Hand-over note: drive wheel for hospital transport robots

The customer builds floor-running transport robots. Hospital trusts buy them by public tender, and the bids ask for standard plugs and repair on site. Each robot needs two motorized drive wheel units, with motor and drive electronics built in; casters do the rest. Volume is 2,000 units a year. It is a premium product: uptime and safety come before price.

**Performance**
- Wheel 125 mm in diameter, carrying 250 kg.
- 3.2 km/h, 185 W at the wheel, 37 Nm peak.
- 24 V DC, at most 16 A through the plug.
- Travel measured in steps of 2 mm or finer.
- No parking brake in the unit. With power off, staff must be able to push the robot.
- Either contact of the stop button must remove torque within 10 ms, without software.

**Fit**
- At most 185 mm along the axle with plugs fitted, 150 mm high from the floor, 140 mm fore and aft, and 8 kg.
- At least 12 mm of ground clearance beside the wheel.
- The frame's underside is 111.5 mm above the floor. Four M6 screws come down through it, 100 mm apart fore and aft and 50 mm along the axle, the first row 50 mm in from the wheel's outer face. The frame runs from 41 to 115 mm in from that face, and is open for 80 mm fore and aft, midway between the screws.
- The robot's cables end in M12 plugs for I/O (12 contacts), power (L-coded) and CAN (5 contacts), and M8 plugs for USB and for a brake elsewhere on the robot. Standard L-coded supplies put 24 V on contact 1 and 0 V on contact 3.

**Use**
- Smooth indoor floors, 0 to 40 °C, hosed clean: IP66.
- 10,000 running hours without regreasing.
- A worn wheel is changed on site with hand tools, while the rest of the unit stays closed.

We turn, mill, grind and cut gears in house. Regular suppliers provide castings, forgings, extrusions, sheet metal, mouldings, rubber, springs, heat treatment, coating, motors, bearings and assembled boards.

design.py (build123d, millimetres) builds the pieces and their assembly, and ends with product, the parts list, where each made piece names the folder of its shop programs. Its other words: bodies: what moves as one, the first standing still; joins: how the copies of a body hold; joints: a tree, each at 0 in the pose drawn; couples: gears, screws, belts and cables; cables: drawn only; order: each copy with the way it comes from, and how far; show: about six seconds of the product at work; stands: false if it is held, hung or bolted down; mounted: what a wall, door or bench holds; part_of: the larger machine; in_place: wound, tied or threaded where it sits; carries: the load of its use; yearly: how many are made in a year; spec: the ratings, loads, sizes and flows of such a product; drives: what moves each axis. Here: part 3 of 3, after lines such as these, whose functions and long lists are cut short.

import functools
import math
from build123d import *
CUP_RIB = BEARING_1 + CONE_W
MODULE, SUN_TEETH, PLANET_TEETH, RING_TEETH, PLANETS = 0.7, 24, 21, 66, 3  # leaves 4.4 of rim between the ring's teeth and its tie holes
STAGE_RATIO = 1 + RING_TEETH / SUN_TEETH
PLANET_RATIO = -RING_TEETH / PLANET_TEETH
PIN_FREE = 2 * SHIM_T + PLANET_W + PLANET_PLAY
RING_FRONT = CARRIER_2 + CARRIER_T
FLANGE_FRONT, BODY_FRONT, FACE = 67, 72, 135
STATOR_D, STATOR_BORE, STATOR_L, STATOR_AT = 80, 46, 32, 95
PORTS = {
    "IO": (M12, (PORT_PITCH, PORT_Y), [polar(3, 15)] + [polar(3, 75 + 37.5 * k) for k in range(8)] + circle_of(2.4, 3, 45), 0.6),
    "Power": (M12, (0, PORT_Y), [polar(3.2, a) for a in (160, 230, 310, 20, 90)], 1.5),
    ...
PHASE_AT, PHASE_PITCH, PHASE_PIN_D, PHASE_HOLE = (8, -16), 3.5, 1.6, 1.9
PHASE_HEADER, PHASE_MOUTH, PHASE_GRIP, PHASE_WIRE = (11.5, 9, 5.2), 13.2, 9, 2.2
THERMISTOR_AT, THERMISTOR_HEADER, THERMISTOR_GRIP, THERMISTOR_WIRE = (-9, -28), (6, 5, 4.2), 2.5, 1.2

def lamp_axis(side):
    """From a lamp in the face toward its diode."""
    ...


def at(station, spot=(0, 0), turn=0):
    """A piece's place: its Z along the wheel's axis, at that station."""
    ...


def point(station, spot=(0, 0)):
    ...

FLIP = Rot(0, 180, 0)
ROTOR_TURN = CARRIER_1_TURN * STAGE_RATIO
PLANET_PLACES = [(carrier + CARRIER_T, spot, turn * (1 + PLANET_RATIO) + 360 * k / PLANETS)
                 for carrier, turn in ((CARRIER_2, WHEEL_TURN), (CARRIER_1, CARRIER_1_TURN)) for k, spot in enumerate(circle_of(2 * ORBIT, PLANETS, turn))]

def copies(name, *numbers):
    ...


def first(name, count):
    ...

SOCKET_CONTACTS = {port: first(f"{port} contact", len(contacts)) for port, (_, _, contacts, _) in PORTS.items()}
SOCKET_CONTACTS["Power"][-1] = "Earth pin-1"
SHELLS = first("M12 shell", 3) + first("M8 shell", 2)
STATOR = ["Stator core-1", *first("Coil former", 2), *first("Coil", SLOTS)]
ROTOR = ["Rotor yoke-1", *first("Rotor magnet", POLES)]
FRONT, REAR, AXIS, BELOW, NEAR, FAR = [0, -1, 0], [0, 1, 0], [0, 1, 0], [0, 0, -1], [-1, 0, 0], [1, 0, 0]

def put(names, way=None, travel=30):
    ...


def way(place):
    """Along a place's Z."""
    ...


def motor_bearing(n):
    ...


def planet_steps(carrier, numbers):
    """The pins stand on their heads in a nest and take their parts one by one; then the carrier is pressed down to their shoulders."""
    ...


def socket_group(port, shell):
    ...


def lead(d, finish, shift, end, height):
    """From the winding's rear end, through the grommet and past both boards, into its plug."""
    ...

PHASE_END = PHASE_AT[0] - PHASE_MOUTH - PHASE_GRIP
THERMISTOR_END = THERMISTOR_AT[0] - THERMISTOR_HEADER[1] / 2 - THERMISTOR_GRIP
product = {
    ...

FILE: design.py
    # Thrust washers and needle cages turn freely; each is listed with the piece that carries it
    "bodies": {
        "frame": ["Bracket-1"],
        "wheel": ["Hub-1", "Tread-1", "Centre cap-1", "Cap O-ring-1", *first("Wheel screw", 6), "Wheel dowel-1", "Output shaft-1", *first("Wheel bearing inner ring", 2), "Bearing spacer-1",
                  "Output carrier-1", *first("Carrier screw", 3), *first("Carrier dowel", 3), "Pilot bush-1", *first("Planet pin", 3), *first("Thrust washer", 6)],
        "first carrier": ["First carrier-1", "Second sun-1", *copies("Planet pin", 4, 5, 6), *copies("Thrust washer", *range(7, 13))],
        "rotor": ["Rotor shaft-1", *ROTOR, "Yoke key-1", "First sun-1", "Sun key-1", "Encoder magnet-1", *first("Motor bearing inner ring", 2)],
        **{f"planet {n}": [f"Planet-{n}", f"Needle cage-{n}"] for n in range(1, 7)},
    },
    "joins": [
        ["Tread-1", "Hub-1", "overmould"],  # bonded to the blasted and primed rim
        ["Stator core-1", "Motor body-1", "press"],  # shrunk into the hot body, with retaining compound
        ["Stator pin-1", "Motor body-1", "press"], ["Wheel dowel-1", "Output shaft-1", "press"], ["Pilot bush-1", "Output carrier-1", "press"], ["Lip seal-1", "Gearbox nose-1", "press"],
        ["Second sun-1", "First carrier-1", "press"], ["First sun-1", "Rotor shaft-1", "press"], ["Rotor yoke-1", "Rotor shaft-1", "press"],
        ["Encoder magnet-1", "Rotor shaft-1", "glue"],
        *[[pipe, "Electronics base-1", "glue"] for pipe in first("Light pipe", 2)],  # with clear resin, which also fills the hole's mouth
        *[[dowel, "Electronics base-1", "press"] for dowel in first("Guide dowel", 2)],
        *[[dowel, "Output shaft-1", "press"] for dowel in first("Carrier dowel", 3)],
        *[[ring, "Gearbox nose-1", "press"] for ring in first("Wheel bearing outer ring", 2)],
        ["Rating label-1", "Motor body-1", "glue"], ["Face film-1", "Electronics base-1", "glue"], ["Thermal pad-1", "Rear cover-1", "glue"],  # self-adhesive
        *[[ring, "Output shaft-1", "press"] for ring in first("Wheel bearing inner ring", 2)],
        *[[ring, "Rotor shaft-1", "press"] for ring in first("Motor bearing inner ring", 2)],
        *[[f"Planet pin-{n}", "Output carrier-1" if n <= PLANETS else "First carrier-1", "press"] for n in range(1, 7)],
        ["Cap O-ring-1", "Centre cap-1", "press"], ["Cap O-ring-1", "Hub-1", "press"],  # the ring stays squeezed in its detent
        *[[f"{port} socket-1", shell, "press"] for port, shell in zip(PORTS, SHELLS)],
        *[[pin, "Power board-1", "solder"] for pins in SOCKET_CONTACTS.values() for pin in pins],
        *[[part, "Power board-1", "solder"] for part in first("Transistor", 6) + ["Phase header-1", "Thermistor header-1", "Board header-1"]],
        *[[part, "Control board-1", "solder"] for part in first("Board spacer", 4) + ["Board socket-1"]],
        ["Phase plug-1", "Phase header-1", "press"], ["Thermistor plug-1", "Thermistor header-1", "press"],  # held by sprung contacts and by a latch
    ],
    "joints": [
        {"name": "wheel", "type": "hinge", "on": "frame", "moves": "wheel", "at": point(CUP_RIB), "axis": AXIS},
        {"name": "first carrier", "type": "hinge", "on": "frame", "moves": "first carrier", "at": point(RING_FRONT), "axis": AXIS},
        {"name": "rotor", "type": "hinge", "on": "frame", "moves": "rotor", "at": point(STATOR_AT), "axis": AXIS},
        *[{"name": f"planet {n}", "type": "hinge", "on": "wheel" if n <= PLANETS else "first carrier", "moves": f"planet {n}", "at": point(back + PIN_FREE / 2, spot), "axis": AXIS}
          for n, (back, spot, _) in enumerate(PLANET_PLACES, 1)],
    ],
    "couples": [
        *[{"follows": f"planet {n}", "drive": "wheel" if n <= PLANETS else "first carrier", "ratio": PLANET_RATIO, "between": [f"Planet-{n}", "Ring gear-1"]} for n in range(1, 7)],
        {"follows": "first carrier", "drive": "wheel", "ratio": STAGE_RATIO, "between": ["Second sun-1", "Planet-1"]},
        {"follows": "rotor", "drive": "first carrier", "ratio": STAGE_RATIO, "between": ["First sun-1", "Planet-4"]},
    ],
    # 1 Nm and 2.9 Nm at the rotor, times 14.06, times 0.92 for the two stages; 136 rpm is 3.2 km/h.
    "drives": [{"joint": "wheel", "by": ["Stator core-1", "Rotor yoke-1"], "rated": 13, "peak": 37, "speed": 816, "brake": False}],
    "carries": [{"on": ["Tread-1"], "newtons": 2450, "way": [0, 0, 1]}],
    # Rails: 24 V, 16 A from the vehicle's battery by the power socket and a 20 A fuse; 12 V, 0.5 A for the gates and 5 V, 0.5 A from two converters on the
    #   power board; 3.3 V, 0.6 A from a regulator on the control board; switched 24 V out at the IO socket (2 A), the CAN socket (4 A) and the brake socket (1 A),
    #   each limited just above that current, with a fault line to the safety processor.
    # Earth: the power socket's earth pin and the CAN shield reach the housing by the first port screw.
    # Motor: 10.5 A rated and 30 A peak from the bridge on the power board, by the three phase leads and the phase plug; a four-terminal shunt and its amplifier measure it.
    # Winding thermistor: by the white lead, the thermistor plug and the board connector to the motor processor.
    # Encoder: three Hall latches for each processor, on the control board facing the ring magnet; no cable.
    # Stop button: on the vehicle; its two contacts feed pins 5 and 8 of the IO socket. Each opens its own switch in the gates' 12 V by an optocoupler, and the gates are
    #   dead 7 ms later. Both processors read both contacts and the rail behind each switch; each processor can open one switch, to test it or to take the torque off.
    # Safe inputs 1 to 4: pins 7, 10, 2 and 9 of the IO socket, used in pairs, by optocouplers to both processors. All six inputs are off up to 8 V or 1.8 mA and on from 15 V.
    # Brake: none is fitted, and this model can't take one; the socket feeds a brake elsewhere on the vehicle, with a switch in each lead.
    # Lamps: two diodes on the power board show the drive's and the bus's state through the light pipes.
    # The vehicle's own cables end at the sockets, and no cable crosses the joint.
    "cables": [
        *[lead(PHASE_WIRE, colour, (-1.5, k * 2.4), (PHASE_END, PHASE_AT[1] + k * PHASE_PITCH), PHASE_HEADER[2]) for k, colour in ((-1, "red plastic"), (0, "yellow plastic"), (1, "blue plastic"))],
        lead(THERMISTOR_WIRE, "white plastic", (1, -3.8), (THERMISTOR_END, THERMISTOR_AT[1]), THERMISTOR_HEADER[2]),  # a twisted pair
    ],
    "order": [
        put("Electronics base-1"), *[put(f"Light pipe-{n}", way(at(FACE) * lamp_axis(side).location * FLIP), 20) for n, side in ((1, -1), (2, 1))],
        put("Face film-1", FRONT), put(first("Guide dowel", 2), REAR, 15),
        *[socket_group(port, shell) for port, shell in zip(PORTS, SHELLS)], *[put(f"@{port} port", FRONT, 25) for port in PORTS], put(first("M12 nut", 3) + first("M8 nut", 2), REAR, 20),
        put("Base O-ring-1", FRONT, 20),
        {"group": "stator", "steps": [put("Motor body-1"), put("Stator pin-1", BELOW, 15), put(STATOR, FRONT, 70), put("Rating label-1", BELOW, 15)]},
        put("@stator", FRONT, 30), put("Grommet-1", REAR, 20),  # the plugs go through the hole first, and the slit grommet closes round their leads
        {"group": "rotor", "steps": [put("Rotor shaft-1"), put("Yoke key-1", way(at(0, turn=ROTOR_TURN) * Rot(Y=90)), 10), put(ROTOR, REAR, 60), put(motor_bearing(1), FRONT, 30),
                                     put(motor_bearing(2), REAR, 20), put("Sun key-1", FRONT, 15), put("First sun-1", FRONT, 20)]},
        put("@rotor", FRONT, 80),  # between two centres, one of which reaches through the base
        {"group": "shield", "steps": [put("Front shield-1"), put("Shield O-ring-1", REAR, 25), put("Wave spring-1", REAR, 20), put("Bracket dowel-1", FRONT, 20)]},
        put("@shield", FRONT, 40), put(first("Motor tie screw", 4), FRONT, 90),

        put("Encoder magnet-1", REAR, 20),
        {"group": "control board", "steps": [put("Control board-1"), put(["Board socket-1", *first("Board spacer", 4)], REAR, 10)]},
        {"group": "boards", "steps": [put("Power board-1"), put(first("Transistor", 6) + ["Phase header-1", "Thermistor header-1"], REAR, 10), put("Board header-1", FRONT, 10),
                                      put("@control board", FRONT, 15)]},
        put("@boards", REAR, 35), put(first("Board screw", 4) + first("Port screw", 2), REAR, 25),  # only then are the sockets' tails soldered, so that they carry no strain
        put(["Phase plug-1", "Thermistor plug-1"], FAR, 12),
        {"group": "cover", "steps": [put("Rear cover-1"), put("Thermal pad-1", FRONT, 15)]},
        put("Cover gasket-1", REAR, 20), put("@cover", REAR, 30), put(first("M3 sealing washer", 6), REAR, 20), put(first("Cover screw", 6), REAR, 30),
        {"group": "second stage", "steps": [*planet_steps("Output carrier-1", (1, 2, 3)), put("Pilot bush-1", REAR, 20)]},
        {"group": "first stage", "steps": [*planet_steps("First carrier-1", (4, 5, 6)), put("Second sun-1", FRONT, 20)]},
        {"group": "spindle", "steps": [put("Output shaft-1"), put("Wheel dowel-1", FRONT, 15), put(first("Carrier dowel", 3), REAR, 15), put("Wheel bearing inner ring-1", REAR, 35)]},
        {"group": "ring", "steps": [put("Ring gear-1"), put("Nose O-ring-1", FRONT, 10), put("Gearbox O-ring-1", REAR, 30)]},
        {"group": "gearbox", "steps": [put("Gearbox nose-1"), put("Wheel bearing outer ring-1", FRONT, 25), put("Wheel bearing outer ring-2", REAR, 30), put("@spindle", FRONT, 45),
                                       put("Wheel bearing inner ring-2", REAR, 30), put("Bearing spacer-1", REAR, 20), put("@second stage", REAR, 20), put(first("Carrier screw", 3), REAR, 30),
                                       put("Lip seal-1", FRONT, 20), put(first("Gearbox dowel", 2), REAR, 20),
                                       put("@ring", REAR, 40), put("@first stage", REAR, 40)]},  # then filled with grease for life
        put("Thrust shim-1", FRONT, 30), put("@gearbox", FRONT, 40), put(first("M4 sealing washer", 4), FRONT, 15), put(first("Gearbox tie screw", 4), FRONT, 85), put("Test plug-1", FAR, 15),
        put("Bracket-1", FRONT, 110), put(first("Bracket screw", 4), FRONT, 70),
        {"group": "wheel", "steps": [put("Hub-1"), {"put": ["Tread-1"], "in_place": "poured"}]},
        put("@wheel", FRONT, 45), put(first("Wheel screw", 6), FRONT, 25),
        {"group": "cap", "steps": [put("Centre cap-1"), put("Cap O-ring-1", REAR, 10)]},
        put("@cap", FRONT, 15),
    ],
    "show": [{"move": {"wheel": 120}, "seconds": 1.5}, {"move": {"wheel": 480}, "seconds": 2, "steady": True}, {"move": {"wheel": 0}, "seconds": 2.5}],
    "spec": {"grams": 7000, "volts": 24, "watts": 185, "ip": 66, "size": [125, 165, 131.5],
             "loads": [{"joint": "wheel", "newton_metres": 37}]},
}
